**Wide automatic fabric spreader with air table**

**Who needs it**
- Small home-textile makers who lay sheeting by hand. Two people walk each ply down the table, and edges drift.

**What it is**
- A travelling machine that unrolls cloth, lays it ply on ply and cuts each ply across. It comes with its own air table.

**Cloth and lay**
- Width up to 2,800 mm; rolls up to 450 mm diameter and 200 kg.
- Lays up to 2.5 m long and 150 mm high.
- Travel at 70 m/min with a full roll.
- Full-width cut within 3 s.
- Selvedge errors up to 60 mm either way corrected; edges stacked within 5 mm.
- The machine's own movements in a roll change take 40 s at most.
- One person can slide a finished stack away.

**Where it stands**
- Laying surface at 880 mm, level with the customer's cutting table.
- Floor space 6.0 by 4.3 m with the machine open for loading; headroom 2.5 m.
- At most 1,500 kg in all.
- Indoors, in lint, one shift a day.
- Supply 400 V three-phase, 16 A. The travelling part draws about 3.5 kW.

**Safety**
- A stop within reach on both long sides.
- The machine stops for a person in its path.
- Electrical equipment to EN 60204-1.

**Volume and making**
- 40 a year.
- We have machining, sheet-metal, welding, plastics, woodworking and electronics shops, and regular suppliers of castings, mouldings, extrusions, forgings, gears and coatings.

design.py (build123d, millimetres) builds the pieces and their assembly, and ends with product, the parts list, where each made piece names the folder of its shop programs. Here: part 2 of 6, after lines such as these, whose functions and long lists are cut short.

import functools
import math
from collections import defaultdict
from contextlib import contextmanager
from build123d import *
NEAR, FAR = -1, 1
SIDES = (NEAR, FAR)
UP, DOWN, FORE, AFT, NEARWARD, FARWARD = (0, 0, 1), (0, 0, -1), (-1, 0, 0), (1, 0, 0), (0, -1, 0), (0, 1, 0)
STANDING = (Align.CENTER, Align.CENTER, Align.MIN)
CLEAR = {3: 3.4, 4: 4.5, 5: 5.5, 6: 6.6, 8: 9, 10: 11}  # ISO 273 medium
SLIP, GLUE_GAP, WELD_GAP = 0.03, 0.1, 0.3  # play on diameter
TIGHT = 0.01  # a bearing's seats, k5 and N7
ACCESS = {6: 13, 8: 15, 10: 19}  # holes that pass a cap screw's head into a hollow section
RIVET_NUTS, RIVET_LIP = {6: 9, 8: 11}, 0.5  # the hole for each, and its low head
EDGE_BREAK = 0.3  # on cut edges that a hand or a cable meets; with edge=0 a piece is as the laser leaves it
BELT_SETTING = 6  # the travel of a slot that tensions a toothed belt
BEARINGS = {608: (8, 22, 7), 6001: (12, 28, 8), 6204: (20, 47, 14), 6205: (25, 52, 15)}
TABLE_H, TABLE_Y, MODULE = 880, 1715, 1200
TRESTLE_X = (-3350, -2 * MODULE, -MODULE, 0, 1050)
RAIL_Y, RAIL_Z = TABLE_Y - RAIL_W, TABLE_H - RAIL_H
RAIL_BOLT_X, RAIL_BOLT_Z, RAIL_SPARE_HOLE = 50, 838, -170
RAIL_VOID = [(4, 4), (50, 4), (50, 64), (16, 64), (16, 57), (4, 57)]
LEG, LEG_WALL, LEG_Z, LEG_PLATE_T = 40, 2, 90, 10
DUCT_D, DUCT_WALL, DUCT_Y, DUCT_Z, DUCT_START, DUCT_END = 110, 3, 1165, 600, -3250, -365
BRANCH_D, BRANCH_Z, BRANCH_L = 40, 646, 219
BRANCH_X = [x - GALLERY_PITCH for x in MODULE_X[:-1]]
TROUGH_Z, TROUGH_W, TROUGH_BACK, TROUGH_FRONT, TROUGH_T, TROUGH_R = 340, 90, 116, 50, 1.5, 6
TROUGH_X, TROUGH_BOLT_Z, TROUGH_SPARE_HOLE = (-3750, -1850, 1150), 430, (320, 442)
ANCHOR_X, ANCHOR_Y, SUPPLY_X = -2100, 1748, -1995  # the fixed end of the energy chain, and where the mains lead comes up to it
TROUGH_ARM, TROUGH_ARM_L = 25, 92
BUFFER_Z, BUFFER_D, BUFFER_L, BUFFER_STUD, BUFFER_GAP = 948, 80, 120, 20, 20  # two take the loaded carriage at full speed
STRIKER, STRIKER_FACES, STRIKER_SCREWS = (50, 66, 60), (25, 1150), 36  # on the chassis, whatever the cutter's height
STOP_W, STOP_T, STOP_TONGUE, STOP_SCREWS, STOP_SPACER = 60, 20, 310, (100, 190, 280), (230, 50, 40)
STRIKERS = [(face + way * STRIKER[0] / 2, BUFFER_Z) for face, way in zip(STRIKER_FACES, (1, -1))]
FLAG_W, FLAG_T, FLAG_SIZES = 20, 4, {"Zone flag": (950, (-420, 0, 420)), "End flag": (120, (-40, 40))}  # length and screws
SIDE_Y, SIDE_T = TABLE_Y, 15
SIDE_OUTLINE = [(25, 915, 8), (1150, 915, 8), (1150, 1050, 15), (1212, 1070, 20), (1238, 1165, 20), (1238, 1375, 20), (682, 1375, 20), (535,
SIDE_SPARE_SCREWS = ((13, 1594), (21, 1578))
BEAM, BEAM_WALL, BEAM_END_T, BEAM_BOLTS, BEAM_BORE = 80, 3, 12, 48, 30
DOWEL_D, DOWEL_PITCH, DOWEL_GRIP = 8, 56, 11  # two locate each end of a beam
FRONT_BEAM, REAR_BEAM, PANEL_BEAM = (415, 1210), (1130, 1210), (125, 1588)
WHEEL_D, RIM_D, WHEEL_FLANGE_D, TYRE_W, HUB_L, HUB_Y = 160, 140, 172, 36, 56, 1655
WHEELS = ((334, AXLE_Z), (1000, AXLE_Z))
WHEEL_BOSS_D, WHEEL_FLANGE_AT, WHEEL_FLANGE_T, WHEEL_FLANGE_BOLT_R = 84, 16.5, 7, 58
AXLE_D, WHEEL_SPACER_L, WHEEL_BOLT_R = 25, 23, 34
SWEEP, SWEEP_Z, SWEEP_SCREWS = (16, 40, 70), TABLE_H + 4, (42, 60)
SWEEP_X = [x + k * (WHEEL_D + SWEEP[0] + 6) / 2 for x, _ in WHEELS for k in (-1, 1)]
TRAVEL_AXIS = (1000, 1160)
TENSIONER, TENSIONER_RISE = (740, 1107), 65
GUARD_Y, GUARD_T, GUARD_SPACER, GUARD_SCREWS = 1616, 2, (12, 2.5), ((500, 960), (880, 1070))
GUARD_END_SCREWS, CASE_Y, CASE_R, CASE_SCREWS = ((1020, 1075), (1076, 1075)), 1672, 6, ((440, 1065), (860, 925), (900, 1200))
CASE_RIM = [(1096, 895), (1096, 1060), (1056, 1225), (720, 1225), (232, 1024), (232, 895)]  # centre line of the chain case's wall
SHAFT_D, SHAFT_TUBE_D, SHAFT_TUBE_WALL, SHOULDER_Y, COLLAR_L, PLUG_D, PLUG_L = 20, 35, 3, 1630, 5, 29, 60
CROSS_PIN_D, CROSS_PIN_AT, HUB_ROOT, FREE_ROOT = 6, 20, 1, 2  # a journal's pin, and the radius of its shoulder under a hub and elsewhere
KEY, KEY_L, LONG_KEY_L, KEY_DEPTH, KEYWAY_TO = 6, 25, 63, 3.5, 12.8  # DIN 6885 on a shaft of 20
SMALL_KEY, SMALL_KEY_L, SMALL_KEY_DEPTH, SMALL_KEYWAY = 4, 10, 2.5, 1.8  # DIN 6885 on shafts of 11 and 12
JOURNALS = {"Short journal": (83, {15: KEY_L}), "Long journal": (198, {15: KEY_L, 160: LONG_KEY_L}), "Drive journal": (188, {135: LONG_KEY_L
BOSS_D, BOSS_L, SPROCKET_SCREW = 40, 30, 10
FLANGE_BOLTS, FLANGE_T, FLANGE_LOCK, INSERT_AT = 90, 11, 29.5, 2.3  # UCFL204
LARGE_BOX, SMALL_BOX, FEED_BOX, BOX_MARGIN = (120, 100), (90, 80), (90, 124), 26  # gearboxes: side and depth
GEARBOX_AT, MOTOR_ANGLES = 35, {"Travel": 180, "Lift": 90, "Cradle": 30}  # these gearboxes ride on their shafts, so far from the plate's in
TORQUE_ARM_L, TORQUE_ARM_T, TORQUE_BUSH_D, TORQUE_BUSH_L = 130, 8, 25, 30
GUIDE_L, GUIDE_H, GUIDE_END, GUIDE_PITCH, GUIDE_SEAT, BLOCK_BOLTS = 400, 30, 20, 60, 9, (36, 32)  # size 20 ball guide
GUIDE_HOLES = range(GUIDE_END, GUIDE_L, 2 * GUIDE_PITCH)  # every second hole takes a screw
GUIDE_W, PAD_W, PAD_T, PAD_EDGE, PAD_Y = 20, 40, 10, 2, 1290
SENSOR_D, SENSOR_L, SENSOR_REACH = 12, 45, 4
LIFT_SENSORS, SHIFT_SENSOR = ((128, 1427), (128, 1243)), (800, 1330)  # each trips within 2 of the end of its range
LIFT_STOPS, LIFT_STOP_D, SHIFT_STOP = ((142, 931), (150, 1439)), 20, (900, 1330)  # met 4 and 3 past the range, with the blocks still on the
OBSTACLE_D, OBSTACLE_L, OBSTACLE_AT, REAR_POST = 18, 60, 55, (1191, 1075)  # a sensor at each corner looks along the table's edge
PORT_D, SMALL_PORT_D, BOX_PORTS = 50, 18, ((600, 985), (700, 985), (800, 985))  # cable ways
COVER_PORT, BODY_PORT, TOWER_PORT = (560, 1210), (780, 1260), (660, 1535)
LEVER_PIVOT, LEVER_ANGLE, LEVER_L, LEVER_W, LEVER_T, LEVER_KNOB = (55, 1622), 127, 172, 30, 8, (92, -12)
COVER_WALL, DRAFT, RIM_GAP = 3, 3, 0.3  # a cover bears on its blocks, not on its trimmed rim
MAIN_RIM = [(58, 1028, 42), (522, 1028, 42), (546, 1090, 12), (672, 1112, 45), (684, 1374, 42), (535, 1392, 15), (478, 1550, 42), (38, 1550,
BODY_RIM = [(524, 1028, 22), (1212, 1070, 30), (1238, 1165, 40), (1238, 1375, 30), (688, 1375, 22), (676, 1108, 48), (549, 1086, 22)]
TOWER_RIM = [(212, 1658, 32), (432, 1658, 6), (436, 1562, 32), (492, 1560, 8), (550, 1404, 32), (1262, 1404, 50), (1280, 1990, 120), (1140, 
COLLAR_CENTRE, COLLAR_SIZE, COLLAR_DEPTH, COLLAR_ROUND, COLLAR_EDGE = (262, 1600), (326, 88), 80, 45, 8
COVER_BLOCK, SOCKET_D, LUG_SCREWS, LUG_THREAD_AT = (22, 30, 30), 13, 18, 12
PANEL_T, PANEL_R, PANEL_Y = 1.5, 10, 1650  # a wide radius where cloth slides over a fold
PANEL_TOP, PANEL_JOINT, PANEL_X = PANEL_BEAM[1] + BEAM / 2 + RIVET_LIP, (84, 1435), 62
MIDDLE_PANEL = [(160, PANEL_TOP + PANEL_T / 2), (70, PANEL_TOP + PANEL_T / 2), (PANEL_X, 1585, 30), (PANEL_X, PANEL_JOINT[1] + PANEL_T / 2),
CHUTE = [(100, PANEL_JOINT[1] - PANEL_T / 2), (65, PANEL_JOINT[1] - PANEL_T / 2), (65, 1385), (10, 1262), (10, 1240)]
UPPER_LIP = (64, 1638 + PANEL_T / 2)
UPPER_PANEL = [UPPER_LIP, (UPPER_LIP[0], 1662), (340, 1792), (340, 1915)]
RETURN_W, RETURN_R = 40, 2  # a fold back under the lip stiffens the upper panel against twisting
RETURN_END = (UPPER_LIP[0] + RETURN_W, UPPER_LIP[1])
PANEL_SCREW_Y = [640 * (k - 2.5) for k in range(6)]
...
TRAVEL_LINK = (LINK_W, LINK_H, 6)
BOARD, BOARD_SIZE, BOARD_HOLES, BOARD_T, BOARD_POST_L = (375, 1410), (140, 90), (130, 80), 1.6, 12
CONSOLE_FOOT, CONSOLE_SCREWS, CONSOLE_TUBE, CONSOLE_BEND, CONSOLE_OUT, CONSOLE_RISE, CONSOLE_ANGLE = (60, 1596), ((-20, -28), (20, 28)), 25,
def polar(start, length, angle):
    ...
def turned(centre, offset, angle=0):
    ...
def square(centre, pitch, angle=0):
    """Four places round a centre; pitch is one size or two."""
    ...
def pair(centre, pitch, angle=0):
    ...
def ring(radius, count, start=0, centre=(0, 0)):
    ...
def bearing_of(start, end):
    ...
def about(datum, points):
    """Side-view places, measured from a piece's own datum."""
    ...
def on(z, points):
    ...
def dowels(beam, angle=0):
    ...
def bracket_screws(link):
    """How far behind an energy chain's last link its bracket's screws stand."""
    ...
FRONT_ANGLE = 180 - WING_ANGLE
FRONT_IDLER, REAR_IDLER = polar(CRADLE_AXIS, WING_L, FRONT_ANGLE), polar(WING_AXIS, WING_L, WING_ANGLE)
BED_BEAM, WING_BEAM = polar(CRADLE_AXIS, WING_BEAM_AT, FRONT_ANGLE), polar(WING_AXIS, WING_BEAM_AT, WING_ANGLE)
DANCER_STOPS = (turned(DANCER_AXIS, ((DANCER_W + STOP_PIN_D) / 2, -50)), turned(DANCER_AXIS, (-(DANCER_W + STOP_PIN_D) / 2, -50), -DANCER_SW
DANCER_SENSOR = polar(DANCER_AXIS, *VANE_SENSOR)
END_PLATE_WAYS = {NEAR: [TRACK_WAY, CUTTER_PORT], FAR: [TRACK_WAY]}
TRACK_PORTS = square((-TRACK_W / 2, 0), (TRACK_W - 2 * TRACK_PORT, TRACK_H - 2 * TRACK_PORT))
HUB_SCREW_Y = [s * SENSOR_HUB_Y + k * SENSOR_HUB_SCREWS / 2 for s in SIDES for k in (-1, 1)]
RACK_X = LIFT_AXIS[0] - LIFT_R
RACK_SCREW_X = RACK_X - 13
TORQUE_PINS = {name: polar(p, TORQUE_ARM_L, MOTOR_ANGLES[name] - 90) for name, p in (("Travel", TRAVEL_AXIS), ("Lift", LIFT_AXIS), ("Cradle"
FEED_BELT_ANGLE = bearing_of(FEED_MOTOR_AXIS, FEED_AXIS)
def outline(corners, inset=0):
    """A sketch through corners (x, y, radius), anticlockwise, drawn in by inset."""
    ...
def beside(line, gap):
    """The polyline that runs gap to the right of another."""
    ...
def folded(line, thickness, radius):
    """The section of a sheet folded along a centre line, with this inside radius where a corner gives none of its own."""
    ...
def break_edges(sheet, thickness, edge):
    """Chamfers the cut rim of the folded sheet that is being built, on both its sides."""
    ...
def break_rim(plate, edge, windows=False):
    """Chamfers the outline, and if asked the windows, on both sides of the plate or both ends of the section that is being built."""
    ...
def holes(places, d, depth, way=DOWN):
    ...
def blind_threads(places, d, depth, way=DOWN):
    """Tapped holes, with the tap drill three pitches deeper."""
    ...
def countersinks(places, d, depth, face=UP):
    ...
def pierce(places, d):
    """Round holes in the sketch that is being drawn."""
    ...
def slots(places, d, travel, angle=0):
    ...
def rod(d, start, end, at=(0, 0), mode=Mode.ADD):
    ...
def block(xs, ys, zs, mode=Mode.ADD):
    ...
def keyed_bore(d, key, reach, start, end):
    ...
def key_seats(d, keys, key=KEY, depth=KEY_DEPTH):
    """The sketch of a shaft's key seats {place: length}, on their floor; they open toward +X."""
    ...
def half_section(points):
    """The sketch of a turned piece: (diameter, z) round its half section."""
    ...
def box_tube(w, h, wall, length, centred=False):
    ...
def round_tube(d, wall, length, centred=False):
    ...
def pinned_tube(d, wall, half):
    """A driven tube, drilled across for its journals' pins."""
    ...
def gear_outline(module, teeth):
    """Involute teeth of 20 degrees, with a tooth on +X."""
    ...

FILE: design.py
def flag(length, screws):
    with BuildPart() as strip:
        Box(length, FLAG_W, FLAG_T, align=STANDING)
        countersinks([(x, 0, FLAG_T) for x in screws], 4, FLAG_T)
    return strip.part


def make_zone_flag():
    return flag(*FLAG_SIZES["Zone flag"])


def make_end_flag():
    return flag(*FLAG_SIZES["End flag"])


def make_duct():
    with BuildPart() as duct:
        add(round_tube(DUCT_D, DUCT_WALL, DUCT_END - DUCT_START))
        holes([(0, DUCT_D / 2, x - DUCT_START) for x in BRANCH_X], BRANCH_D, DUCT_D / 4, NEARWARD)
    return duct.part


def make_branch():
    return round_tube(BRANCH_D, TUBE_WALL, BRANCH_L)


def trough_length(start, end, edge):
    mid = TROUGH_T / 2
    with BuildPart() as trough:
        extrude(folded([(mid - TROUGH_W, TROUGH_FRONT), (mid - TROUGH_W, mid), (-mid, mid), (-mid, TROUGH_BACK)], TROUGH_T, TROUGH_R), amount=end - start, dir=UP)
        break_edges(trough, TROUGH_T, edge)
        holes([(0, TROUGH_BOLT_Z - TROUGH_Z, x - start) for x in TRESTLE_X if start < x < end], CLEAR[6], TROUGH_T, FORE)
    return trough.part


def make_trough(edge=EDGE_BREAK):
    with BuildPart() as trough:
        add(trough_length(*TROUGH_X[1:], edge))
        holes([(0, TROUGH_SPARE_HOLE[1] - TROUGH_Z, TROUGH_SPARE_HOLE[0] - TROUGH_X[1])], ACCESS[6], TROUGH_T, FORE)
    return trough.part


def make_trough_extension(edge=EDGE_BREAK):
    floor = lambda places: [(TABLE_Y + RIVET_LIP - ANCHOR_Y, 0, x - TROUGH_X[0]) for x in places]
    with BuildPart() as trough:
        add(trough_length(*TROUGH_X[:2], edge))
        holes(floor([ANCHOR_X + at for at in bracket_screws(TRAVEL_LINK)]), CLEAR[6], TROUGH_T, FARWARD)
        holes([(-TROUGH_W / 2, 0, SUPPLY_X - TROUGH_X[0])], PORT_D, TROUGH_T, FARWARD)
    return trough.part


def make_trough_arm():
    return box_tube(TROUGH_ARM, TROUGH_ARM, LEG_WALL, TROUGH_ARM_L)


def angle_bar(w, h, wall, length):
    with BuildPart() as bar:
        with BuildSketch():
            Polygon((0, 0), (w, 0), (w, wall), (wall, wall), (wall, h), (0, h), align=None)
        extrude(amount=length / 2, both=True)
    return bar.part


def make_end_stop(edge=EDGE_BREAK):  # its tongue is bolted inside the rail at the rear, and beside it at the front
    foot, heel, top = (z - RAIL_BOLT_Z for z in (RAIL_Z + RAIL_VOID[1][1] + 2, RAIL_Z + RAIL_VOID[2][1] - 2, BUFFER_Z + BUFFER_D / 2))
    with BuildPart() as stop:
        with BuildSketch():
            add(outline([(-STOP_TONGUE, foot, 10), (STOP_W, foot, 10), (STOP_W, top, 4), (0, top, 4), (0, heel, 25), (-STOP_TONGUE, heel, 10)]))
            pierce([(-at, 0) for at in STOP_SCREWS], 10)
        extrude(amount=STOP_T)
        break_rim(stop, edge)
        for x, way in ((0, AFT), (STOP_W, FORE)):
            blind_threads([(x, BUFFER_Z - RAIL_BOLT_Z, STOP_T / 2)], 10, BUFFER_STUD + 3, way)
    return stop.part


def make_stop_spacer():  # it sets the front stop outside the cutter's way
    with BuildPart() as bar:
        Box(*STOP_SPACER, align=STANDING)
        holes([(STOP_SCREWS[1] - at, 0, 0) for at in STOP_SCREWS], CLEAR[10], STOP_SPACER[2], UP)
    return bar.part


# Chassis

def block_seats(rim, seats):
    """Where cover blocks stand inside a rim, and the way each faces; a seat is (wall number, share of its length)."""
    found = []
    for wall, share in seats:
        start, end = rim[wall][:2], rim[(wall + 1) % len(rim)][:2]
        angle = bearing_of(start, end)
        found.append((turned(start, (share * math.dist(start, end), COVER_WALL / math.cos(math.radians(DRAFT)) + COVER_BLOCK[0] / 2), angle), angle + 90))
    return found


# A cover is screwed where a driver reaches the plate's inner face or a lug, and snaps onto a ball stud elsewhere.
MAIN_SEATS, MAIN_SNAPS, MAIN_LUGS = (block_seats(MAIN_RIM, seats) for seats in ([(3, 0.5)], ((0, 0.32), (6, 0.6)), ((7, 0.13), (7, 0.67))))
BODY_SEATS, BODY_SNAPS = block_seats(BODY_RIM, ((0, 0.91), (2, 0.5))), block_seats(BODY_RIM, [(4, 0.45)])
COLLAR_SEATS = block_seats([square(COLLAR_CENTRE, COLLAR_SIZE)[k] for k in (0, 2, 3, 1)], ((0, 0.4), (2, 0.68)))
TOWER_SEATS, TOWER_SNAPS = block_seats(TOWER_RIM, ((4, 0.68), (5, 0.5), (7, 0.55))), block_seats(TOWER_RIM, [(0, 0.86)])


@functools.cache
def side_plate(side, edge):
    here = functools.partial(about, WHEELS[0])
    beams = here((FRONT_BEAM, REAR_BEAM, PANEL_BEAM))
    travel, lift = here((TRAVEL_AXIS, LIFT_AXIS))
    with BuildPart() as plate:
        with BuildSketch():
            add(outline(here(SIDE_OUTLINE)))
            pierce(here(WHEELS), AXLE_D)
            pierce([travel, lift, beams[0]], BEAM_BORE)
            pierce([p for beam in beams for p in dowels(beam)], DOWEL_D + SLIP)
            pierce(pair(travel, FLANGE_BOLTS) + pair(lift, FLANGE_BOLTS, 90), 10)
            pierce(here([SHIFT_STOP, *[q for p in STRIKERS for q in pair(p, STRIKER_SCREWS, 90)]]), 10)
            pierce(here([COVER_PORT, BODY_PORT, *BOX_PORTS]), PORT_D)
            pierce(here([(LIFT_GUIDE[0], LIFT_GUIDE[1] + z) for z in GUIDE_HOLES]), 5)
            pierce(here([p for p, _ in MAIN_SEATS + BODY_SEATS + COLLAR_SEATS]), CLEAR[5])
            pierce(here([p for p, _ in MAIN_SNAPS + BODY_SNAPS]), 5)
            pierce(here([*SIDE_SPARE_SCREWS, *[q for p, angle in MAIN_LUGS for q in pair(p, LUG_SCREWS, angle + 90)]]), 4)
            slots(here([polar(TENSIONER, TENSIONER_RISE / 2, 90)]), CLEAR[10], TENSIONER_RISE, 90)
            pierce(here([LEVER_PIVOT, *LIFT_STOPS]), 8)
            pierce(here(GUARD_SCREWS + GUARD_END_SCREWS + CASE_SCREWS), 6)
            pierce(here([(REAR_POST[0], REAR_POST[1] + z) for z in POST_SCREWS]), CLEAR[6])
            pierce(here([SHIFT_SENSOR]), SENSOR_D)
            if side == NEAR:
                pierce(here([TORQUE_PINS["Travel"], TORQUE_PINS["Lift"]]), 10)
                pierce(here([SIDE_EARTH]), 4)
                pierce(here(BOX_SCREWS), 6)
                pierce(here(LIFT_SENSORS), SENSOR_D)
                pierce(here(square(BOARD, BOARD_HOLES)), 3)
            else:
                pierce(here(DRIVE_BOX_SCREWS), 6)
                pierce(here([turned(CONSOLE_FOOT, p) for p in CONSOLE_SCREWS]), 8)
                pierce(here([CONSOLE_FOOT]), SMALL_PORT_D)
                pierce(here([(x, SENSOR_RAIL[1]) for x in SENSOR_RAIL_SCREWS]), 6)
        extrude(amount=SIDE_T)
        break_rim(plate, edge)
        countersinks(on(SIDE_T if side == NEAR else 0, [p for beam in beams for p in square(beam, BEAM_BOLTS)]), 8, SIDE_T, (0, 0, -side))
        countersinks(on(SIDE_T if side == NEAR else 0, here([(x, SWEEP_Z + z) for x in SWEEP_X for z in SWEEP_SCREWS])), 6, SIDE_T, (0, 0, -side))
    return plate.part


def make_near_side_plate(edge=EDGE_BREAK):
    return side_plate(NEAR, edge)


def make_far_side_plate(edge=EDGE_BREAK):
    return side_plate(FAR, edge)


def make_chassis_beam():
    with BuildPart() as beam:
        add(box_tube(BEAM, BEAM, BEAM_WALL, 2 * (SIDE_Y - BEAM_END_T), True))
        holes([(BEAM / 2, 0, y) for y in HUB_SCREW_Y], 3, BEAM_WALL, FORE)
    return beam.part


def make_panel_beam():
    with BuildPart() as beam:
        add(box_tube(BEAM, BEAM, BEAM_WALL, 2 * (SIDE_Y - BEAM_END_T), True))
        holes([(0, BEAM / 2, y) for y in PANEL_SCREW_Y], RIVET_NUTS[6], BEAM_WALL, NEARWARD)
    return beam.part


def make_beam_end():
    with BuildPart() as plate:
        with BuildSketch():
            RectangleRounded(BEAM, BEAM, 1.5 * BEAM_WALL)
            pierce(square((0, 0), BEAM_BOLTS), 8)
            pierce([(0, 0)], BEAM_BORE)
            pierce(dowels((0, 0)), DOWEL_D - SLIP)
        extrude(amount=BEAM_END_T)
    return plate.part


def make_striker():
    with BuildPart() as striker:
        Box(*STRIKER, align=STANDING)
        holes(on(0, pair((0, 0), STRIKER_SCREWS, 90)), CLEAR[10], STRIKER[2], UP)
    return striker.part


def make_guide_pad():  # the rail's seat and the edge that it is set against are milled on the welded beam
    with BuildPart() as pad:
        block((0, GUIDE_L), (-PAD_W / 2, PAD_W / 2), (0, PAD_T))
        block((0, GUIDE_L), (GUIDE_W / 2, PAD_W / 2), (0, PAD_T + PAD_EDGE))
        holes([(x, 0, PAD_T) for x in GUIDE_HOLES], 5, PAD_T)
    return pad.part


def screw_mount(reach, spigot, bolt_r, screw, start=45):
    """A plate welded upright on a beam, reach away from the shift screw; its bore leaves room to line the screw up."""
    with BuildPart() as plate:
        with BuildSketch():
            add(outline([(-34, -34, 8), (reach, -34, 0), (reach, 34, 0), (-34, 34, 8)]))
            pierce([(0, 0)], spigot + 1)
            pierce(ring(bolt_r, 4, start), screw)
        extrude(amount=MOUNT_T)
    return plate.part


def make_shift_motor_plate():
    return screw_mount(SCREW_AXIS[1] - PAD_Z, SHIFT_SPIGOT, SHIFT_BOLT_R, CLEAR[6])


def make_shift_bearing_plate():  # a driver reaches the motor's screws through it
    with BuildPart() as plate:
        add(screw_mount(SCREW_AXIS[1] - PAD_Z, THRUST_D, THRUST_BOLT_R, 4, 0))
        holes(on(MOUNT_T, ring(SHIFT_BOLT_R, 4, 45)), CLEAR[6], MOUNT_T)
    return plate.part


def make_shift_nut_plate():
    return screw_mount(SHIFT_BEAMS[0][1] - BEAM / 2 - SCREW_AXIS[1], LEAD_NUT_D, NUT_BOLT_R, 5)


def make_plain_wheel():  # it floats on the far rail, so the table's width needn't be exact
    tyre, bore, lip = HUB_L - TYRE_W, BEARINGS[6205][1], RIM_D + 10
    with BuildPart() as wheel:
        revolve(half_section([(bore + 1, 0), (WHEEL_BOSS_D - 1, 0), (WHEEL_BOSS_D, 0.5), (WHEEL_BOSS_D, WHEEL_FLANGE_AT), (lip - 1, WHEEL_FLANGE_AT), (lip, WHEEL_FLANGE_AT + 0.5), (lip, tyre), (RIM_D, tyre), (RIM_D, HUB_L - 1), (RIM_D - 2, HUB_L),
                              (bore - 7, HUB_L), (bore - 7, HUB_L - 3), (bore - TIGHT, HUB_L - 3), (bore - TIGHT, 0.5)]), Axis.Z)
        blind_threads(on(0, ring(WHEEL_BOLT_R, 3)), 6, 12, UP)
    return wheel.part


def make_flanged_wheel():
    with BuildPart() as wheel:
        add(make_plain_wheel())
        blind_threads(on(WHEEL_FLANGE_AT, ring(WHEEL_FLANGE_BOLT_R, 6, 30)), 5, 15, UP)
    return wheel.part


def make_wheel_flange():  # a wearing ring that runs in the near rail's groove and spares it
    bore = WHEEL_BOSS_D + 0.2
    with BuildPart() as flange:
        revolve(half_section([(bore, 0), (WHEEL_FLANGE_D - 2, 0), (WHEEL_FLANGE_D, 1), (WHEEL_FLANGE_D, WHEEL_FLANGE_T - 1), (WHEEL_FLANGE_D - 2, WHEEL_FLANGE_T), (bore, WHEEL_FLANGE_T)]), Axis.Z)
        countersinks(on(WHEEL_FLANGE_T, ring(WHEEL_FLANGE_BOLT_R, 6, 30)), 5, WHEEL_FLANGE_T)
    return flange.part


def make_wheel_sweep():  # it keeps fingers from the nip of tyre and rail
    thickness, width, height = SWEEP
    with BuildPart() as sweep_bar:
        block((0, width), (-thickness / 2, thickness / 2), (0, height))
        blind_threads([(0, 0, z) for z in SWEEP_SCREWS], 6, 13, AFT)
    return sweep_bar.part


def make_tyre():
    with BuildPart() as tyre:
        revolve(half_section([(RIM_D + GLUE_GAP, 0), (WHEEL_D - 3, 0), (WHEEL_D, 1.5), (WHEEL_D, TYRE_W - 1.5), (WHEEL_D - 3, TYRE_W), (RIM_D + GLUE_GAP, TYRE_W)]), Axis.Z)
    return tyre.part


def make_wheel_axle():
    inner, spigot = HUB_Y - SIDE_Y + 0.3, AXLE_D - SLIP
    with BuildPart() as axle:
        revolve(half_section([(0, inner), (AXLE_D - 2, inner), (AXLE_D + TIGHT, inner + 1), (AXLE_D + TIGHT, -7), (32, -7), (32, 0), (spigot, 0), (spigot, 13), (spigot - 2, 14), (20, 14), (20, 37.5), (17, 39), (0, 39)]), Axis.Z)
        blind_threads([(0, 0, inner)], 8, 18, UP)
    return axle.part


def spacer(outside, bore, length, edge=0.3):
    with BuildPart() as piece:
        revolve(half_section([(bore, 0), (outside, 0), (outside, length - edge), (outside - 2 * edge, length), (bore, length)]), Axis.Z)
    return piece.part


def make_inner_spacer():
    return spacer(32, AXLE_D + 0.5, WHEEL_SPACER_L)


def make_outer_spacer():
    return spacer(BEARINGS[6205][1] - 0.2, 45, WHEEL_SPACER_L)


def make_axle_washer():
    return spacer(32, CLEAR[8], 4)


def case_outline():
    return outline([(*p, CASE_R + GUARD_T / 2) for p in about(WHEELS[0], CASE_RIM)], -GUARD_T / 2)


def make_chain_case():  # the back of the case, which parts the chain from the cables
    here = functools.partial(about, WHEELS[0])
    with BuildPart() as back:
        with BuildSketch():
            add(case_outline())
            pierce(here(WHEELS), WHEEL_FLANGE_D + 6)
            pierce(here([TRAVEL_AXIS]), BEAM_BORE)
            slots(here([polar(TENSIONER, TENSIONER_RISE / 2, 90)]), BEAM_BORE, TENSIONER_RISE, 90)
            pierce(here(GUARD_SCREWS + GUARD_END_SCREWS), GUARD_SPACER[0] + 1)
            pierce(here(CASE_SCREWS), CLEAR[6])
        extrude(amount=GUARD_T)
    return back.part


def make_chain_case_rim():
    with BuildPart() as rim:
        extrude(folded(about(WHEELS[0], CASE_RIM), GUARD_T, CASE_R), amount=CASE_Y - GUARD_Y - GUARD_T, dir=UP)
    return rim.part


def case_lid(way, screws, edge):
    """The lid of the chain case, ahead of the cross shaft or behind it."""
    shaft = about(WHEELS[0], [TRAVEL_AXIS])[0]
    with BuildPart() as lid:
        with BuildSketch():
            add(case_outline())
            pierce([shaft], SHAFT_TUBE_D + 7)
            pierce(about(WHEELS[0], screws), CLEAR[6])
        extrude(amount=GUARD_T)
        split(bisect_by=Plane((shaft[0] + way / 2, 0, 0), z_dir=(way, 0, 0)))
        break_rim(lid, edge)
    return lid.part


def make_chain_guard(edge=EDGE_BREAK):
    return case_lid(-1, GUARD_SCREWS, edge)


def make_chain_guard_end(edge=EDGE_BREAK):
    return case_lid(1, GUARD_END_SCREWS, edge)


def make_case_spacer():
    return round_tube(*GUARD_SPACER, SIDE_Y - CASE_Y - GUARD_T)


def make_guard_spacer():
    return round_tube(*GUARD_SPACER, SIDE_Y - GUARD_Y - GUARD_T)


def make_cross_shaft():
    return pinned_tube(SHAFT_TUBE_D, SHAFT_TUBE_WALL, SHOULDER_Y - COLLAR_L)


def journal(name, steps, end_thread=False):
    """A shaft end, with steps (diameter, z, radius) from its collar down to its seat; the origin lies on the collar's face."""
    # Bonded and pinned into its tube or disc, so that no weld pulls it out of true: the lathe is too short to turn a welded roller
    (length, keys), back, plug, seat = JOURNALS[name], -COLLAR_L - PLUG_L, PLUG_D - GLUE_GAP, SHAFT_D - SLIP
    profile = [(0, back), (plug - 2, back), (plug, back + 1), (plug, -COLLAR_L), (SHAFT_TUBE_D, -COLLAR_L), (SHAFT_TUBE_D, 0), *steps, (seat, length - 1), (seat - 2, length), (0, length)]
    with BuildPart() as piece:
        revolve(Plane.XZ * outline([(d / 2, z, sum(radius)) for d, z, *radius in profile]), Axis.Z)
        extrude(key_seats(SHAFT_D, keys), amount=KEY_DEPTH, dir=AFT, mode=Mode.SUBTRACT)
        holes([(0, -PLUG_D / 2, -COLLAR_L - CROSS_PIN_AT)], CROSS_PIN_D, PLUG_D, FARWARD)
        if end_thread:
            blind_threads([(0, 0, length)], 8, 22)
    return piece.part


def make_short_journal():
    return journal("Short journal", [(SHAFT_D - SLIP, 0, HUB_ROOT)])


def make_long_journal():
    return journal("Long journal", [(SHAFT_D - SLIP, 0, HUB_ROOT)], True)


def make_drive_journal():
    return journal("Drive journal", [(SHAFT_D - SLIP, 0, FREE_ROOT)], True)


def make_chain_journal():
    return journal("Chain journal", [(SHAFT_D - SLIP, 0, FREE_ROOT)])


def make_feed_journal():
    return journal("Feed journal", [(SHAFT_D - SLIP, 0, HUB_ROOT)])


def make_wing_journal():  # the wing swings on its thicker step
    bore, _, width = BEARINGS[6205]
    face = WING_Y - CUP_LIP - ROLLER_Y - COLLAR_L
    step_z = face + width + 2
    return journal("Wing journal", [(bore + 6, 0), (bore + 6, face), (bore - SLIP, face, HUB_ROOT), (bore - SLIP, step_z), (SHAFT_D - SLIP, step_z, FREE_ROOT)])


def make_shaft_sleeve():  # between a flange bearing and the gearbox
    return spacer(26, SHAFT_D + 0.2, INSERT_AT + GEARBOX_AT + 0.5)


def torque_arm(box):
    half = box[0] / 2
    with BuildPart() as arm:
        with BuildSketch():
            add(outline([(-half, -half, 10), (half, -half, 10), (TORQUE_ARM_L + 24, -20, 18), (TORQUE_ARM_L + 24, 20, 18), (half, half, 10), (-half, half, 10)]))
            pierce([(0, 0)], box[0] - 40)
            pierce([(TORQUE_ARM_L, 0)], TORQUE_BUSH_D)
        extrude(amount=TORQUE_ARM_T)
        countersinks(on(TORQUE_ARM_T, square((0, 0), box[0] - BOX_MARGIN)), 8, TORQUE_ARM_T)
    return arm.part


def make_large_torque_arm():
    return torque_arm(LARGE_BOX)


def make_small_torque_arm():
    return torque_arm(SMALL_BOX)


def make_slotted_lever():  # clamped by its pivot screw
    with BuildPart() as lever:
        with BuildSketch():
            with Locations((LEVER_L / 2, 0)):
                SlotCenterToCenter(LEVER_L, LEVER_W)
            with Locations((LEVER_L - 3, -4)):
                Circle(20)
            with Locations((LEVER_KNOB[0], LEVER_KNOB[1])):
                Circle(16)
            with Locations((LEVER_L - 12, -2)):
                SlotCenterToCenter(22, 9, mode=Mode.SUBTRACT)
            pierce([(0, 0)], CLEAR[8])
            pierce([LEVER_KNOB], 14)
        extrude(amount=LEVER_T)
    return lever.part


def panel(line, datum, length, edge, thickness=PANEL_T):
    with BuildPart() as sheet:
        extrude(folded(about(datum, line), thickness, PANEL_R), amount=length / 2, both=True)
        break_edges(sheet, thickness, edge)
    return sheet.part

def make_middle_panel(edge=EDGE_BREAK):
    with BuildPart() as sheet:
        add(panel(MIDDLE_PANEL, PANEL_JOINT, 2 * PANEL_Y, edge))
        holes([(*p, y) for p in about(PANEL_JOINT, [PANEL_JOINT, (PANEL_BEAM[0], PANEL_TOP)]) for y in PANEL_SCREW_Y], CLEAR[6], PANEL_T, FARWARD)
    return sheet.part


def make_chute(edge=EDGE_BREAK):
    with BuildPart() as sheet:
        add(panel(CHUTE, PANEL_JOINT, 2 * PANEL_Y, edge))
        holes([(0, 0, y) for y in PANEL_SCREW_Y], CLEAR[6], PANEL_T, NEARWARD)
    return sheet.part


def make_sensor_rail(edge=EDGE_BREAK):
    w, tip, heel, mid = SENSOR_RAIL_W, PHOTOCELL_Y[0] - SIDE_Y - 20, SENSOR_RAIL_SCREWS[1] - SENSOR_RAIL[0] + 10, SENSOR_RAIL_T / 2
    with BuildPart() as rail:
        extrude(outline([(0, tip, 3), (w, tip, 3), (w, -w, 5), (heel, -w, 2), (heel, 0, 2), (0, 0, 2)]), amount=SENSOR_RAIL_T, dir=UP)
        break_rim(rail, edge)
        holes([(0, y - SIDE_Y, mid) for y in PHOTOCELL_Y], SENSOR_D, w, AFT)
        holes([(x - SENSOR_RAIL[0], 0, mid) for x in SENSOR_RAIL_SCREWS], CLEAR[6], w, NEARWARD)
    return rail.part


# Tower and cradle

def take_up_holes(idler, angle):
    slots([idler], CLEAR[10], TAKE_UP_TRAVEL, angle)
    pierce(pair(polar(idler, TAKE_UP_AT, angle), 2 * TAKE_UP_SCREW, angle + 90), CLEAR[6])


def shoe_bolts(beam):
    return pair((beam[0], SHOE_Z + SHOE_BOLT[1]), 2 * SHOE_BOLT[0])


def tower_plate(side, edge):
    here = functools.partial(about, CRADLE_AXIS)
    cradle, wing, feed, motor = here((CRADLE_AXIS, WING_AXIS, FEED_AXIS, FEED_MOTOR_AXIS))
    with BuildPart() as plate:
        with BuildSketch():
            add(outline(here(TOWER_OUTLINE)))
            pierce([cradle, wing], BEAM_BORE)
            pierce([feed], SHAFT_D + 2)
            pierce(pair(feed, FLANGE_BOLTS, FEED_FLANGE_ANGLE) + pair(wing, FLANGE_BOLTS, 90) + pair(cradle, FLANGE_BOLTS, 90) + here([GUIDE_AXIS]), CLEAR[10])
            pierce(here(dowels(BED_BEAM, FRONT_ANGLE) + [p for beam in SHIFT_BEAMS for p in dowels(beam)]), DOWEL_D + SLIP)
            pierce(here([DANCER_AXIS]), 8)
            pierce(here(DANCER_STOPS), STOP_PIN_SEAT)
            pierce(here(CHEEK_SCREWS + RIB_SCREWS), CLEAR[6])
            pierce(here([p for p, _ in TOWER_SEATS]), CLEAR[5])
            pierce(here([p for p, _ in TOWER_SNAPS]), 5)
            take_up_holes(here([FRONT_IDLER])[0], FRONT_ANGLE)
            if side == NEAR:
                pierce(here([TORQUE_PINS["Cradle"]]), CLEAR[10])
                pierce(here([p for feet in BELT_GUARD_FEET.values() for p in feet]), CLEAR[5])
                pierce(here([TOWER_SPARE_SCREW]), 5)
                slots(square(motor, FEED_BOX[0] - BOX_MARGIN), TOWER_T, BELT_SETTING, FEED_BELT_ANGLE)
                pierce([motor], BEAM_BORE + BELT_SETTING)
                pierce(here([TOWER_EARTH]), 4)
                pierce(here([TOWER_PORT]), PORT_D)
            else:
                pierce(here([DANCER_SENSOR]), SENSOR_D)
        extrude(amount=TOWER_T)
        break_rim(plate, edge)
        sunk = square(BED_BEAM, BEAM_BOLTS, FRONT_ANGLE) + [p for beam in SHIFT_BEAMS for p in square(beam, BEAM_BOLTS)] + shoe_bolts(FRONT_BEAM) + shoe_bolts(REAR_BEAM)
        countersinks(on(TOWER_T if side == NEAR else 0, here(sunk)), 8, TOWER_T, (0, 0, -side))
    return plate.part


def make_near_tower_plate(edge=EDGE_BREAK):
    return tower_plate(NEAR, edge)


def make_far_tower_plate(edge=EDGE_BREAK):
    return tower_plate(FAR, edge)


def make_tower_beam():
    return box_tube(BEAM, BEAM, BEAM_WALL, 2 * (TOWER_Y - BEAM_END_T), True)


def make_wing_beam():
    return box_tube(BEAM, BEAM, BEAM_WALL, 2 * (WING_Y - BEAM_END_T), True)


def make_shoe():
    with BuildPart() as shoe:
        add(angle_bar(SHOE, SHOE, SHOE_T, SHOE_L))
        holes([(x, SHOE_T, z) for x, z in square((SHOE_BLOCK, 0), BLOCK_BOLTS)], CLEAR[5], SHOE_T, NEARWARD)
        holes([(0, SHOE_BOLT[1], k * SHOE_BOLT[0]) for k in (-1, 1)], 8, SHOE_T, AFT)
    return shoe.part


def make_drive_roller():
    return pinned_tube(ROLLER_D, TUBE_WALL, ROLLER_Y)


def make_front_idler():
    return round_tube(ROLLER_D, TUBE_WALL, 2 * (TOWER_Y - STUB_L - CUP_LIP), True)


def make_rear_idler():
    return round_tube(ROLLER_D, TUBE_WALL, 2 * (WING_Y - STUB_L - CUP_LIP), True)


def make_guide_roller():
    return round_tube(GUIDE_D, TUBE_WALL, 2 * (TOWER_Y - STUB_L - CUP_LIP), True)


def make_feed_roller():
    return pinned_tube(FEED_D, TUBE_WALL, FEED_Y)


def roller_disc(tube):
    with BuildPart() as disc:
        add(spacer(tube - 2 * TUBE_WALL - GLUE_GAP, PLUG_D, DISC_L, 1))
        holes([(0, -tube / 2, CROSS_PIN_AT)], CROSS_PIN_D, tube, FARWARD)
    return disc.part


def make_roller_disc():  # one also backs the tube's wall where a steady wheel runs
    return roller_disc(ROLLER_D)


def make_feed_disc():
    return roller_disc(FEED_D)


def bearing_cup(tube, length=24, bearing=6204):
    """Bonded into an idler's tube or a wing plate with retaining compound; it seats a ball bearing."""
    grip, (_, seat, width) = tube - 2 * TUBE_WALL - GLUE_GAP, BEARINGS[bearing]
    with BuildPart() as cup:
        revolve(half_section([(seat + 1, 0), (tube, 0), (tube, CUP_LIP), (grip, CUP_LIP), (grip, length - 1), (grip - 2, length), (seat - 7, length), (seat - 7, width), (seat - TIGHT, width), (seat - TIGHT, 0.5)]), Axis.Z)
    return cup.part


def make_idler_cup():
    return bearing_cup(ROLLER_D)


def make_guide_cup():
    return bearing_cup(GUIDE_D)


def make_wing_cup():
    return bearing_cup(WING_CUP_D, 18, 6205)


def make_stub_axle():
    bore, _, width = BEARINGS[6204]
    with BuildPart() as stub:
        revolve(half_section([(0, 0), (27, 0), (28, 0.5), (28, STUB_L), (bore + TIGHT, STUB_L), (bore + TIGHT, STUB_L + width - 1), (bore - 2, STUB_L + width), (0, STUB_L + width)]), Axis.Z)
        blind_threads([(0, 0, 0)], 10, 22, UP)
    return stub.part


def make_belt_comb():  # tracks the belts' return runs
    with BuildPart() as comb:
        with BuildSketch():
            with Locations((30, 0)):
                Rectangle(BELT_PITCH * (BELTS - 1) / 2 + BELT_W / 2 - 5, 24, align=Align.MIN)
            with Locations(*[(y, 0) for y in BELT_Y[BELTS // 2:]]):
                RectangleRounded(BELT_W + 1, 24, 2, mode=Mode.SUBTRACT)
        extrude(amount=4)
    return comb.part


def make_steady_plate():  # it straddles the middle of a wing's beam, and holds a wheel against each roller
    gap, ((low, drop), (high, _)) = BEAM / 2 + WELD_GAP, STEADY_AT
    with BuildPart() as plate:
        with BuildSketch():
            add(outline([(low - 24, drop - 20, 15), (-70, -75, 30), (70, -75, 30), (high + 24, -20, 15), (high + 24, 20, 15), (gap, 32, 0), (gap, -BEAM / 2, 0), (-gap, -BEAM / 2, 0), (-gap, drop + 32, 0), (low - 24, drop + 20, 15)]))
            slots(STEADY_AT, CLEAR[10], TAKE_UP_TRAVEL)
        extrude(amount=STEADY_T)
    return plate.part


def make_roll_horn():  # it rises between two belts, and keeps the roll on the opened wing
    with BuildPart() as horn:
        extrude(outline(HORN_OUTLINE), amount=HORN_T, dir=UP)
    return horn.part


def belt_guard(name, way):
    """Half of the shell round the feed belt, parted along the line of its pulleys; its feet stand on the tower plate."""
    motor, feet = about(FEED_AXIS, [FEED_MOTOR_AXIS])[0], about(FEED_AXIS, BELT_GUARD_FEET[name])
    middle, span, reach = (motor[0] / 2, motor[1] / 2), math.hypot(*motor), TOWER_Y - BELT_GUARD_Y
    with BuildPart() as guard:
        with BuildSketch(Pos(*middle)):
            SlotCenterToCenter(span, 2 * BELT_GUARD_R, rotation=FEED_BELT_ANGLE)
        extrude(amount=BELT_GUARD_W)
        with BuildSketch(Plane.XY.offset(BELT_GUARD_W)):
            for x, y in feet:
                SlotCenterPoint((x / 2, y / 2), (x, y), 18)
        extrude(amount=-8)
        for p in feet:
            rod(13, BELT_GUARD_W, reach, p)
        holes(on(reach, feet), 3.8, 26)
        with BuildSketch(Pos(*middle, BELT_GUARD_WALL)):
            SlotCenterToCenter(span, 2 * (BELT_GUARD_R - BELT_GUARD_WALL), rotation=FEED_BELT_ANGLE)
        extrude(amount=BELT_GUARD_W - 2 * BELT_GUARD_WALL, mode=Mode.SUBTRACT)
        holes(on(BELT_GUARD_W, [(0, 0), motor]), SHAFT_TUBE_D + 3, BELT_GUARD_W)
        split(bisect_by=Plane((0, 0, 0), z_dir=polar((0, 0), 1, FEED_BELT_ANGLE + 90 * way)))
    return guard.part


def make_front_belt_guard():
    return belt_guard("Front belt guard", 1)


def make_rear_belt_guard():
    return belt_guard("Rear belt guard", -1)


def make_take_up_block():
    length, width, height = TAKE_UP
    with BuildPart() as anchor:
        Box(length, width, height, align=STANDING)
        holes([(length / 2, 0, height / 2)], CLEAR[8], length, FORE)
        holes(on(height, pair((0, 0), 2 * TAKE_UP_SCREW, 90)), 6, height)
    return anchor.part


def make_take_up_eye():
    height = TAKE_UP[2]
    with BuildPart() as eye:
        block((-16, 56), (-TAKE_UP_EYE_W / 2, TAKE_UP_EYE_W / 2), (0, height))
        Hole(CLEAR[10] / 2)
        blind_threads([(56, 0, height / 2)], 8, 32, FORE)
    return eye.part


def wing_plate(side, edge):
    """An end of the tilting wing, in one piece with the crank that its actuator pushes."""
    tip, (x, y) = WING_L + TAKE_UP_AT + 30, polar((0, 0), CRANK_R, CRANK_ANGLE - WING_ANGLE)
    with BuildPart() as plate:
        with BuildSketch():
            add(outline([(-40, 46, 40), (x - 22, y - 14, 18), (x + 12, y - 26, 18), (120, -WING_W / 2, 80), (WING_BEAM_AT, -WING_W / 2, 300), (tip, -28, 15), (tip, 28, 15), (WING_BEAM_AT, WING_W / 2, 300)]))
            pierce([(0, 0)], WING_CUP_D - 2 * TUBE_WALL + GLUE_GAP)
            pierce([(x, y)], BUSH_D)
            pierce(dowels((WING_BEAM_AT, 0)), DOWEL_D + SLIP)
            take_up_holes((WING_L, 0), 0)
        extrude(amount=WING_T)
        break_rim(plate, edge)
        countersinks(on(WING_T if side == NEAR else 0, square((WING_BEAM_AT, 0), BEAM_BOLTS)), 8, WING_T, (0, 0, -side))
    return plate.part


def make_near_wing_plate(edge=EDGE_BREAK):
    return wing_plate(NEAR, edge)


def make_far_wing_plate(edge=EDGE_BREAK):
    return wing_plate(FAR, edge)


def make_actuator_lug():
    reach = ACTUATOR_PIN[0] - SHIFT_BEAMS[0][0] - BEAM / 2
    with BuildPart() as lug:
        with BuildSketch():
            add(outline([(-reach, -50, 0), (18, -14, 16), (18, 16, 16), (-reach, 15, 0)]))
            pierce([(0, 0)], PIN_D)
        extrude(amount=WING_T)
    return lug.part


def make_clevis_pin():  # the groove takes a DIN 6799 clip
    d, groove = PIN_D - 0.05, CLEVIS_W + 0.2
    with BuildPart() as pin:
        revolve(half_section([(0, -3), (18, -3), (18, 0), (d, 0), (d, groove), (9, groove), (9, groove + 1.15), (d, groove + 1.15), (d, groove + 3.5), (d - 2, groove + 4.5), (0, groove + 4.5)]), Axis.Z)
    return pin.part


def make_roll_guide():  # it hooks over the bed's beam between any two belts, to suit the roll's width
    with BuildPart() as guide:
        with BuildSketch():
            add(outline([(-65, 65, 15), (-130, -260, 70), (130, -260, 70), (65, 65, 15)]))
            with Locations((-BEAM / 2, 0.3)):
                RectangleRounded(2 * BEAM, BEAM + 0.6, 4, mode=Mode.SUBTRACT)
            with Locations((5, 0)):
                Rectangle(2 * BEAM, BEAM, align=(Align.MAX, Align.MIN), mode=Mode.SUBTRACT)
        extrude(amount=ROLL_GUIDE_T)
        holes([(ROLL_KNOB_AT, 65, ROLL_GUIDE_T / 2)], 6, 30, NEARWARD)
    return guide.part


def make_upper_panel(edge=EDGE_BREAK):
    return panel([RETURN_END, (*UPPER_LIP, RETURN_R), *UPPER_PANEL[1:]], RIB_SCREWS[0], 2 * (TOWER_Y - RIB_PROUD), edge)


def make_panel_rib():
    face, back = (about(RIB_SCREWS[0], beside(UPPER_PANEL, gap)) for gap in (PANEL_T / 2, RIB_DEPTH))
    foot = face[0][1] + PANEL_T / 2  # it stands on the panel's return
    with BuildPart() as rib:
        with BuildSketch():
            add(outline([(*face[3], 0), (*face[2], 0), (*face[1], PANEL_R + 2), (face[0][0], foot, RETURN_R + 1), (back[0][0] + 10, foot, 5), (*back[2], 20), (*back[3], 5)]))
            pierce(about(RIB_SCREWS[0], RIB_SCREWS), CLEAR[6])
        extrude(amount=RIB_T)
    return rib.part


def make_top_arm():
    return box_tube(ARM, ARM, TUBE_WALL, ARM_L)


def make_arm_cheek(edge=EDGE_BREAK):
    with BuildPart() as cheek:
        with BuildSketch():
            add(outline(about(TOP_BAR, CHEEK_OUTLINE)))
            pierce([(0, 0)], CLEAR[8])
            pierce(about(TOP_BAR, CHEEK_SCREWS), 6)
        extrude(amount=CHEEK_T)
        break_rim(cheek, edge)
    return cheek.part


def make_top_bar():
    return round_tube(TOP_BAR_D, TUBE_WALL, 2 * (TOWER_Y - CHEEK_T - CUP_LIP), True)


def bar_plug(tube):
    """Bonded into the end of a tubular bar, and tapped for its screw."""
    grip = tube - 2 * TUBE_WALL - GLUE_GAP
    with BuildPart() as plug:
        revolve(half_section([(8, 0), (tube, 0), (tube, CUP_LIP), (grip, CUP_LIP), (grip, 21), (grip - 2, 22), (8, 22)]), Axis.Z)
    return plug.part


def make_top_bar_plug():
    return bar_plug(TOP_BAR_D)


def make_bar_plug():
    return bar_plug(BAR_D)


def make_dancer_bar():
    return round_tube(BAR_D, TUBE_WALL, 2 * (DANCER_Y - CUP_LIP), True)


def dancer_arm(lever, edge=0):
    with BuildPart() as arm:
        with BuildSketch():
            Circle(19)
            Rectangle(DANCER_W, DANCER_L, align=(Align.CENTER, Align.MAX))
            with Locations((0, -DANCER_L)):
                Circle(BAR_D / 2 + 1)
            with Locations(polar((0, 0), lever / 2, WEIGHT_ANGLE)):
                SlotCenterToCenter(lever, 26, rotation=WEIGHT_ANGLE)
            if lever > WEIGHT_AT:
                slots([polar((0, 0), (lever + WEIGHT_AT) / 2 - 10, WEIGHT_ANGLE)], CLEAR[8], lever - WEIGHT_AT + 20, WEIGHT_ANGLE)
                with BuildLine():
                    vane = ThreePointArc(*[polar((0, 0), *p) for p in VANE])
                    Polyline(vane @ 1, (0, -40), (0, 0), vane @ 0)
                make_face()
            pierce([(0, 0)], DANCER_SEAT)
            slots([(0, -DANCER_L / 2)], DANCER_W / 3, DANCER_L / 2, 90)
            pierce([(0, -DANCER_L)], CLEAR[8])
        extrude(amount=DANCER_T)
        break_rim(arm, edge, windows=True)
    return arm.part


def make_near_dancer_arm():
    return dancer_arm(35)


def make_far_dancer_arm(edge=EDGE_BREAK):
    return dancer_arm(WEIGHT_LEVER_L, edge)


def make_dancer_spacer():
    return spacer(12, 8.2, DANCER_GAP)


def make_dancer_weight():
    return spacer(40, 8, 16, 1)


# Lift and cutter

def make_lift_plate():
    here = functools.partial(about, LIFT_GUIDE)
    with BuildPart() as plate:
        with BuildSketch():
            add(outline(here(LIFT_OUTLINE)))
            pierce(here([p for z in LIFT_BLOCK_Z for p in square((LIFT_GUIDE[0], z), BLOCK_BOLTS, 90)]), CLEAR[5])
            pierce(here(LIFT_BOLTS), CLEAR[8])
            pierce(here([(RACK_SCREW_X, LIFT_AXIS[1] + z) for z in RACK_SCREWS]), CLEAR[6])
            pierce(here(CABLE_ARM_SCREWS), 5)
            pierce(here([LIFT_EARTH]), 4)
        extrude(amount=LIFT_T)
    return plate.part


def make_lift_stop():
    return spacer(LIFT_STOP_D, CLEAR[8], SIDE_Y - LIFT_Y)


def make_cutter_shim():  # cut 0.2 to 2 thick, to fill the gap that is measured with the guides unstrained
    here = functools.partial(about, LIFT_BOLTS[0])
    with BuildPart() as shim:
        with BuildSketch():
            add(outline(here([(-36, 965, 5), (25, 965, 5), (25, 1130, 5), (-36, 1130, 5)])))
            pierce(here(LIFT_BOLTS), CLEAR[10])
        extrude(amount=SHIM_T)
    return shim.part


def make_cable_arm():
    line = about(CABLE_ARM[1], CABLE_ARM)
    with BuildPart() as arm:
        with BuildSketch():
            add(outline([(*p, 5) for p in beside(line, 12) + beside(line, -12)[::-1]]))
            pierce(about(CABLE_ARM[1], CABLE_ARM_SCREWS), CLEAR[5])
        extrude(amount=CABLE_ARM_T)
    return arm.part


def make_lift_rack():  # the origin lies on the pitch line, in a gap
    pitch, slope = math.pi * LIFT_MODULE, math.tan(math.radians(20))
    tip, root, half = LIFT_MODULE, -1.25 * LIFT_MODULE, pitch / 4 + BACKLASH / 2
    with BuildPart() as rack:
        with BuildSketch():
            with Locations((tip, -RACK_BELOW * pitch)):
                Rectangle(RACK_H, (RACK_BELOW + RACK_ABOVE) * pitch, align=(Align.MAX, Align.MIN))
            with Locations(*[(0, k * pitch) for k in range(-int(RACK_BELOW), int(RACK_ABOVE) + 1)]):
                Polygon((root, -half - root * slope), (tip, -half - tip * slope), (tip, half + tip * slope), (root, half + root * slope), align=None, mode=Mode.SUBTRACT)
            pierce([(RACK_SCREW_X - RACK_X, z) for z in RACK_SCREWS], 6)
        extrude(amount=RACK_W)
    return rack.part


def make_lift_pinion():
    length = LIFT_Y - SHOULDER_Y - 1
    with BuildPart() as pinion:
        rod(BOSS_D, 0, length)
        extrude(Plane.XY.offset(length) * gear_outline(LIFT_MODULE, LIFT_TEETH), amount=PINION_W, dir=DOWN)
        keyed_bore(SHAFT_D, KEY, KEYWAY_TO, 0, length)
        ease_bore(SHAFT_D, 0, length)
        holes([(BOSS_D / 2, 0, BOSS_L / 2)], 5, 10, FORE)
    return pinion.part


def end_plate(side, edge):
    here = functools.partial(about, TRACK)
    with BuildPart() as plate:
        with BuildSketch():
            add(outline(here(END_OUTLINE)))
            with Locations(*here([(CUTTER_BELT_X, PULLEY_Z)])):
                RectangleRounded(TOOTHED_W + 9, PULLEY_D + 18, 4, mode=Mode.SUBTRACT)
            pierce(here(LIFT_BOLTS), 8)
            pierce(here([TROLLEY_BUFFER]), TROLLEY_BUFFER_THREAD)
            pierce(here([*HOOD_SCREWS, *[(POST[0], POST[1] + z) for z in POST_SCREWS], *[(CUTTER_MOTOR_X + FOOT_SCREW_AT, PULLEY_Z + z) for z in FOOT_SCREWS]]), CLEAR[6])
            pierce(here(END_PLATE_WAYS[side]), SMALL_PORT_D)
        extrude(amount=END_T)
        break_rim(plate, edge)
        sunk = TRACK_PORTS + here([*LOW_BARS, *[turned(COUNTER, p) for p in COUNTER_PORTS]])
        countersinks(on(END_T if side == NEAR else 0, sunk), 8, END_T, (0, 0, -side))
    return plate.part


def make_near_end_plate(edge=EDGE_BREAK):
    return end_plate(NEAR, edge)


def make_far_end_plate(edge=EDGE_BREAK):
    return end_plate(FAR, edge)


def cutter_profile(section, voids, ports):
    """An extrusion between the cutter's end plates, with its screw ports tapped M8."""
    with BuildPart() as profile:
        with BuildSketch():
            Polygon(*section, align=None)
            for void in voids:
                Polygon(*void, align=None, mode=Mode.SUBTRACT)
            pierce(ports, PORT_CORE)
        extrude(amount=CUTTER_Y, both=True)
        for end in SIDES:
            holes(on(end * CUTTER_Y, ports), 8, 22, (0, 0, -end))
    return profile.part


def make_cutter_track():
    with BuildPart() as track:
        add(cutter_profile(TRACK_SECTION, [TRACK_VOID], TRACK_PORTS))
        holes([(-TRACK_PORT, TRACK_H / 2, s * TRAVERSE_SENSOR_Y + k * SENSOR_BLOCK_SCREWS / 2) for s in SIDES for k in (-1, 1)], 4, TRACK_PORT, NEARWARD)
        holes([(CHANNEL_AT, TRACK_H / 2, at) for at in bracket_screws(TROLLEY_LINK)], 4, 8, NEARWARD)
    return track.part


def make_counter_beam():
    return cutter_profile(COUNTER_SECTION, COUNTER_VOIDS, COUNTER_PORTS)


def make_low_bar():
    return round_tube(BAR_D, TUBE_WALL, 2 * (CUTTER_Y - CUP_LIP), True)


def make_hood(edge=EDGE_BREAK):
    return panel(HOOD, HOOD_SCREWS[0], 2 * (CUTTER_Y - RIB_PROUD), edge, HOOD_T)


def make_hood_rib():
    inside = about(HOOD_SCREWS[0], beside(HOOD, HOOD_T / 2))
    with BuildPart() as rib:
        with BuildSketch():
            add(outline([(inside[2][0], -13, 4), (inside[4][0], -13, 4), *[(*p, PANEL_R + 2) for p in inside[4:1:-1]]]))
            pierce(about(HOOD_SCREWS[0], HOOD_SCREWS), 6)
        extrude(amount=HOOD_RIB_T)
    return rib.part


def make_sensor_post():
    with BuildPart() as post:
        Box(POST_SIZE, POST_SIZE, POST_H, align=STANDING)
        blind_threads([(POST_SIZE / 2, 0, z) for z in POST_SCREWS], 6, 14, FORE)
        holes([(0, -POST_SIZE / 2, OBSTACLE_AT)], OBSTACLE_D, POST_SIZE, FARWARD)
    return post.part


def make_sensor_block():
    length, _, height = SENSOR_BLOCK
    with BuildPart() as holder:
        Box(*SENSOR_BLOCK, align=STANDING)
        holes([(length / 2, 0, TRAVERSE_SENSOR[1] - TRACK_TOP)], SENSOR_D, length, FORE)
        holes(on(height, pair((0, 0), SENSOR_BLOCK_SCREWS, 90)), CLEAR[4], height)
    return holder.part


def make_gear_housing():
    motor = (0, GEAR_CENTRES)
    with BuildPart() as housing:
        extrude(outline(HOUSING_OUTLINE), amount=HOUSING_T, dir=UP)
        holes(on(HOUSING_T, [(0, 0), motor]), 2 * GEAR_ROOM_R, HOUSING_T - HOUSING_FLOOR)
        holes(on(HOUSING_FLOOR, [motor]), MOTOR_SPIGOT, HOUSING_FLOOR)
        holes([(0, 0, HOUSING_FLOOR)], GEAR_SEAT, GEAR_SEAT_L)
        holes([(0, 0, HOUSING_FLOOR)], GEAR_SEAT_LIP, HOUSING_FLOOR)
        countersinks(on(HOUSING_FLOOR, ring(MOTOR_BOLT_R, 4, 45, motor)), 5, HOUSING_FLOOR)
        blind_threads(on(HOUSING_T, LID_SCREWS), 4, LID_THREAD_L)
        holes(on(HOUSING_T, LID_DOWELS), LID_DOWEL_D - TIGHT, HOUSING_T)
        blind_threads([(HOUSING_FOOT, y, FOOT_SCREW_AT) for y in FOOT_SCREWS], 6, 14, FORE)
    return housing.part


def make_gear_lid():  # its inner face lies at z = LID_T
    flip = lambda points: [(p[0], -p[1], *p[2:]) for p in points]
    with BuildPart() as lid:
        extrude(outline(flip(HOUSING_OUTLINE[::-1])), amount=LID_T, dir=UP)
        holes([(0, 0, LID_T)], LID_SEAT, GEAR_SEAT_L)
        holes(on(LID_T, flip(LID_DOWELS)), LID_DOWEL_D + SLIP, LID_T)
        holes([(0, 0, LID_T)], GEAR_SEAT_LIP, LID_T)
        holes(on(LID_T, flip(LID_SCREWS)), CLEAR[4], LID_T)
        holes(on(LID_T, PULLEY_GUARD_SCREWS), 4, LID_T)
    return lid.part


def make_cutter_pinion():
    with BuildPart() as pinion:
        extrude(gear_outline(GEAR_MODULE, PINION_TEETH), amount=GEAR_W, dir=UP)
        keyed_bore(MOTOR_SHAFT, SMALL_KEY, MOTOR_SHAFT / 2 + SMALL_KEYWAY, 0, GEAR_W)
    return pinion.part


def make_cutter_gear():
    with BuildPart() as gear:
        extrude(gear_outline(GEAR_MODULE, GEAR_TEETH), amount=GEAR_W, dir=UP)
        rod(17, -1, 0)
        keyed_bore(GEAR_SHAFT_D, SMALL_KEY, GEAR_SHAFT_D / 2 + SMALL_KEYWAY, -1, GEAR_W)
    return gear.part


def make_gear_shaft():
    d, start, end = GEAR_SHAFT_D + TIGHT, HOUSING_FLOOR - GEAR_SEAT_L, 58
    with BuildPart() as shaft:
        revolve(half_section([(0, start), (d - 1, start), (d, start + 0.5), (d, HOUSING_T - 2), (16, HOUSING_T - 2), (16, HOUSING_T - END_FLOAT), (d, HOUSING_T - END_FLOAT), (d, end - 0.5), (d - 1, end), (0, end)]), Axis.Z)
        extrude(key_seats(GEAR_SHAFT_D, dict.fromkeys(GEAR_KEYS, SMALL_KEY_L), SMALL_KEY, SMALL_KEY_DEPTH), amount=SMALL_KEY, dir=AFT, mode=Mode.SUBTRACT)
    return shaft.part


def make_pulley_guard():
    r, wall, height = PULLEY_D / 2 + 11, 3, 28
    with BuildPart() as guard:
        extrude(outline([(-r, -r, r - 1), (HOUSING_FOOT - 1, -r, 0), (HOUSING_FOOT - 1, r, 0), (-r, r, r - 1)]), amount=height, dir=UP)
        with BuildSketch():
            with Locations((PULLEY_GUARD_SCREWS[0][0], 0)):
                SlotCenterToCenter(2 * PULLEY_GUARD_SCREWS[1][1], 13, rotation=90)
            pierce(PULLEY_GUARD_SCREWS, CLEAR[4])
        extrude(amount=GUARD_EAR_T)
        extrude(outline([(-r, -r, r - 1), (2 * HOUSING_FOOT, -r, 5), (2 * HOUSING_FOOT, r, 5), (-r, r, r - 1)], wall), amount=height - wall, dir=UP, mode=Mode.SUBTRACT)
        Hole(10)
    return guard.part


def make_idler_bracket():
    with BuildPart() as bracket:
        add(angle_bar(*IDLER_ANGLE, IDLER_BRACKET_H))
        with BuildSketch(Plane.YZ):
            with Locations((HOUSING_FOOT, 0)):
                SlotCenterToCenter(BELT_SETTING, CLEAR[8])
        extrude(amount=8, mode=Mode.SUBTRACT)
        holes([(0, HOUSING_FOOT - u, v) for u, v in PULLEY_GUARD_SCREWS], 4, 8, AFT)
        holes([(HOUSING_T + LID_T - FOOT_SCREW_AT, 0, z) for z in FOOT_SCREWS], 6, 8, FARWARD)
    return bracket.part

def make_trolley():
    deck = lambda points: [(x - TROLLEY_X, 0, -y) for x, y in points]
    with BuildPart() as trolley:
        add(angle_bar(TROLLEY_L, TROLLEY_H, TROLLEY_T, TROLLEY_W))
        holes([(0, y, z) for y, z in square((TRACK[1] - TROLLEY_Z, 0), TRACK_BLOCK_BOLTS)], CLEAR[4], TROLLEY_T, AFT)
        holes(deck([(BLADE_X, 0)]), BLADE_SPIGOT, TROLLEY_T, FARWARD)
        holes(deck([*ring(BLADE_BOLT_R, 4, 45, (BLADE_X, 0)), *FINGER_POSTS]), CLEAR[4], TROLLEY_T, FARWARD)
        holes(deck(square((CUTTER_BELT_X, 0), (2 * CLAMP_SCREW, 2 * CLAMP_Y))), 4, TROLLEY_T, FARWARD)
        holes(deck([STONE_AT]), SENSOR_D, TROLLEY_T, FARWARD)
        blind_threads([(TROLLEY_T / 2, TROLLEY_H, 0)], 6, 14, NEARWARD)
    return trolley.part


def make_trolley_post():
    return round_tube(*GUARD_SPACER, TOW_POST_L)


def make_trolley_arm():
    reach, screws = LOOP_X - TROLLEY_X - TROLLEY_T / 2, bracket_screws(TROLLEY_LINK)
    with BuildPart() as arm:
        with BuildSketch():
            add(outline([(14, 14, 10), (reach - 12, 14, 10), (reach - 12, -screws[1] - 8, 4), (reach + 12, -screws[1] - 8, 4), (reach + 12, -14, 10), (14, -14, 10)]))
            pierce([(0, 0)], CLEAR[6])
            pierce([(reach, -at) for at in screws], 4)
        extrude(amount=TOW_PLATE_T)
    return arm.part


def make_blade_arbor():  # the blade's seat lies on z = 0
    spigot = BLADE_BORE - SLIP
    with BuildPart() as arbor:
        revolve(half_section([(5, -1), (spigot, -1), (spigot, 0), (32, 0), (32, 4), (20, 4), (20, ARBOR_L - 0.5), (19, ARBOR_L), (8, ARBOR_L), (8, ARBOR_L - ARBOR_BORE_L), (5, ARBOR_L - ARBOR_BORE_L)]), Axis.Z)
        holes([(10, 0, ARBOR_SCREW)], 4, 10, FORE)
        holes([(-10, 0, TOMMY_AT)], 4.2, 5, AFT)  # a pin in it holds the arbor while the blade is changed
    return arbor.part


def make_blade_washer():
    return spacer(32, CLEAR[5], 3)


def counter_blade_blank():
    """The origin lies on the line where the toe is bent up."""
    here = functools.partial(about, (TOE_X, TOE_ROOT))
    with BuildSketch() as blank:
        add(outline(here([(-96, -38, 5), (28, -38, 5), (28, 50, 1), (24, 50, 2), (TOE_X, 36, 10), (TOE_X, 12, 2), (TOE_X + 3, 6, 4), (TOE_X + 3, -20, 4), (-80, -20, 4), (-80, 19, 5), (-96, 19, 5)])))
        pierce(here(FINGER_SCREWS), CLEAR[4])
    return blank.sketch
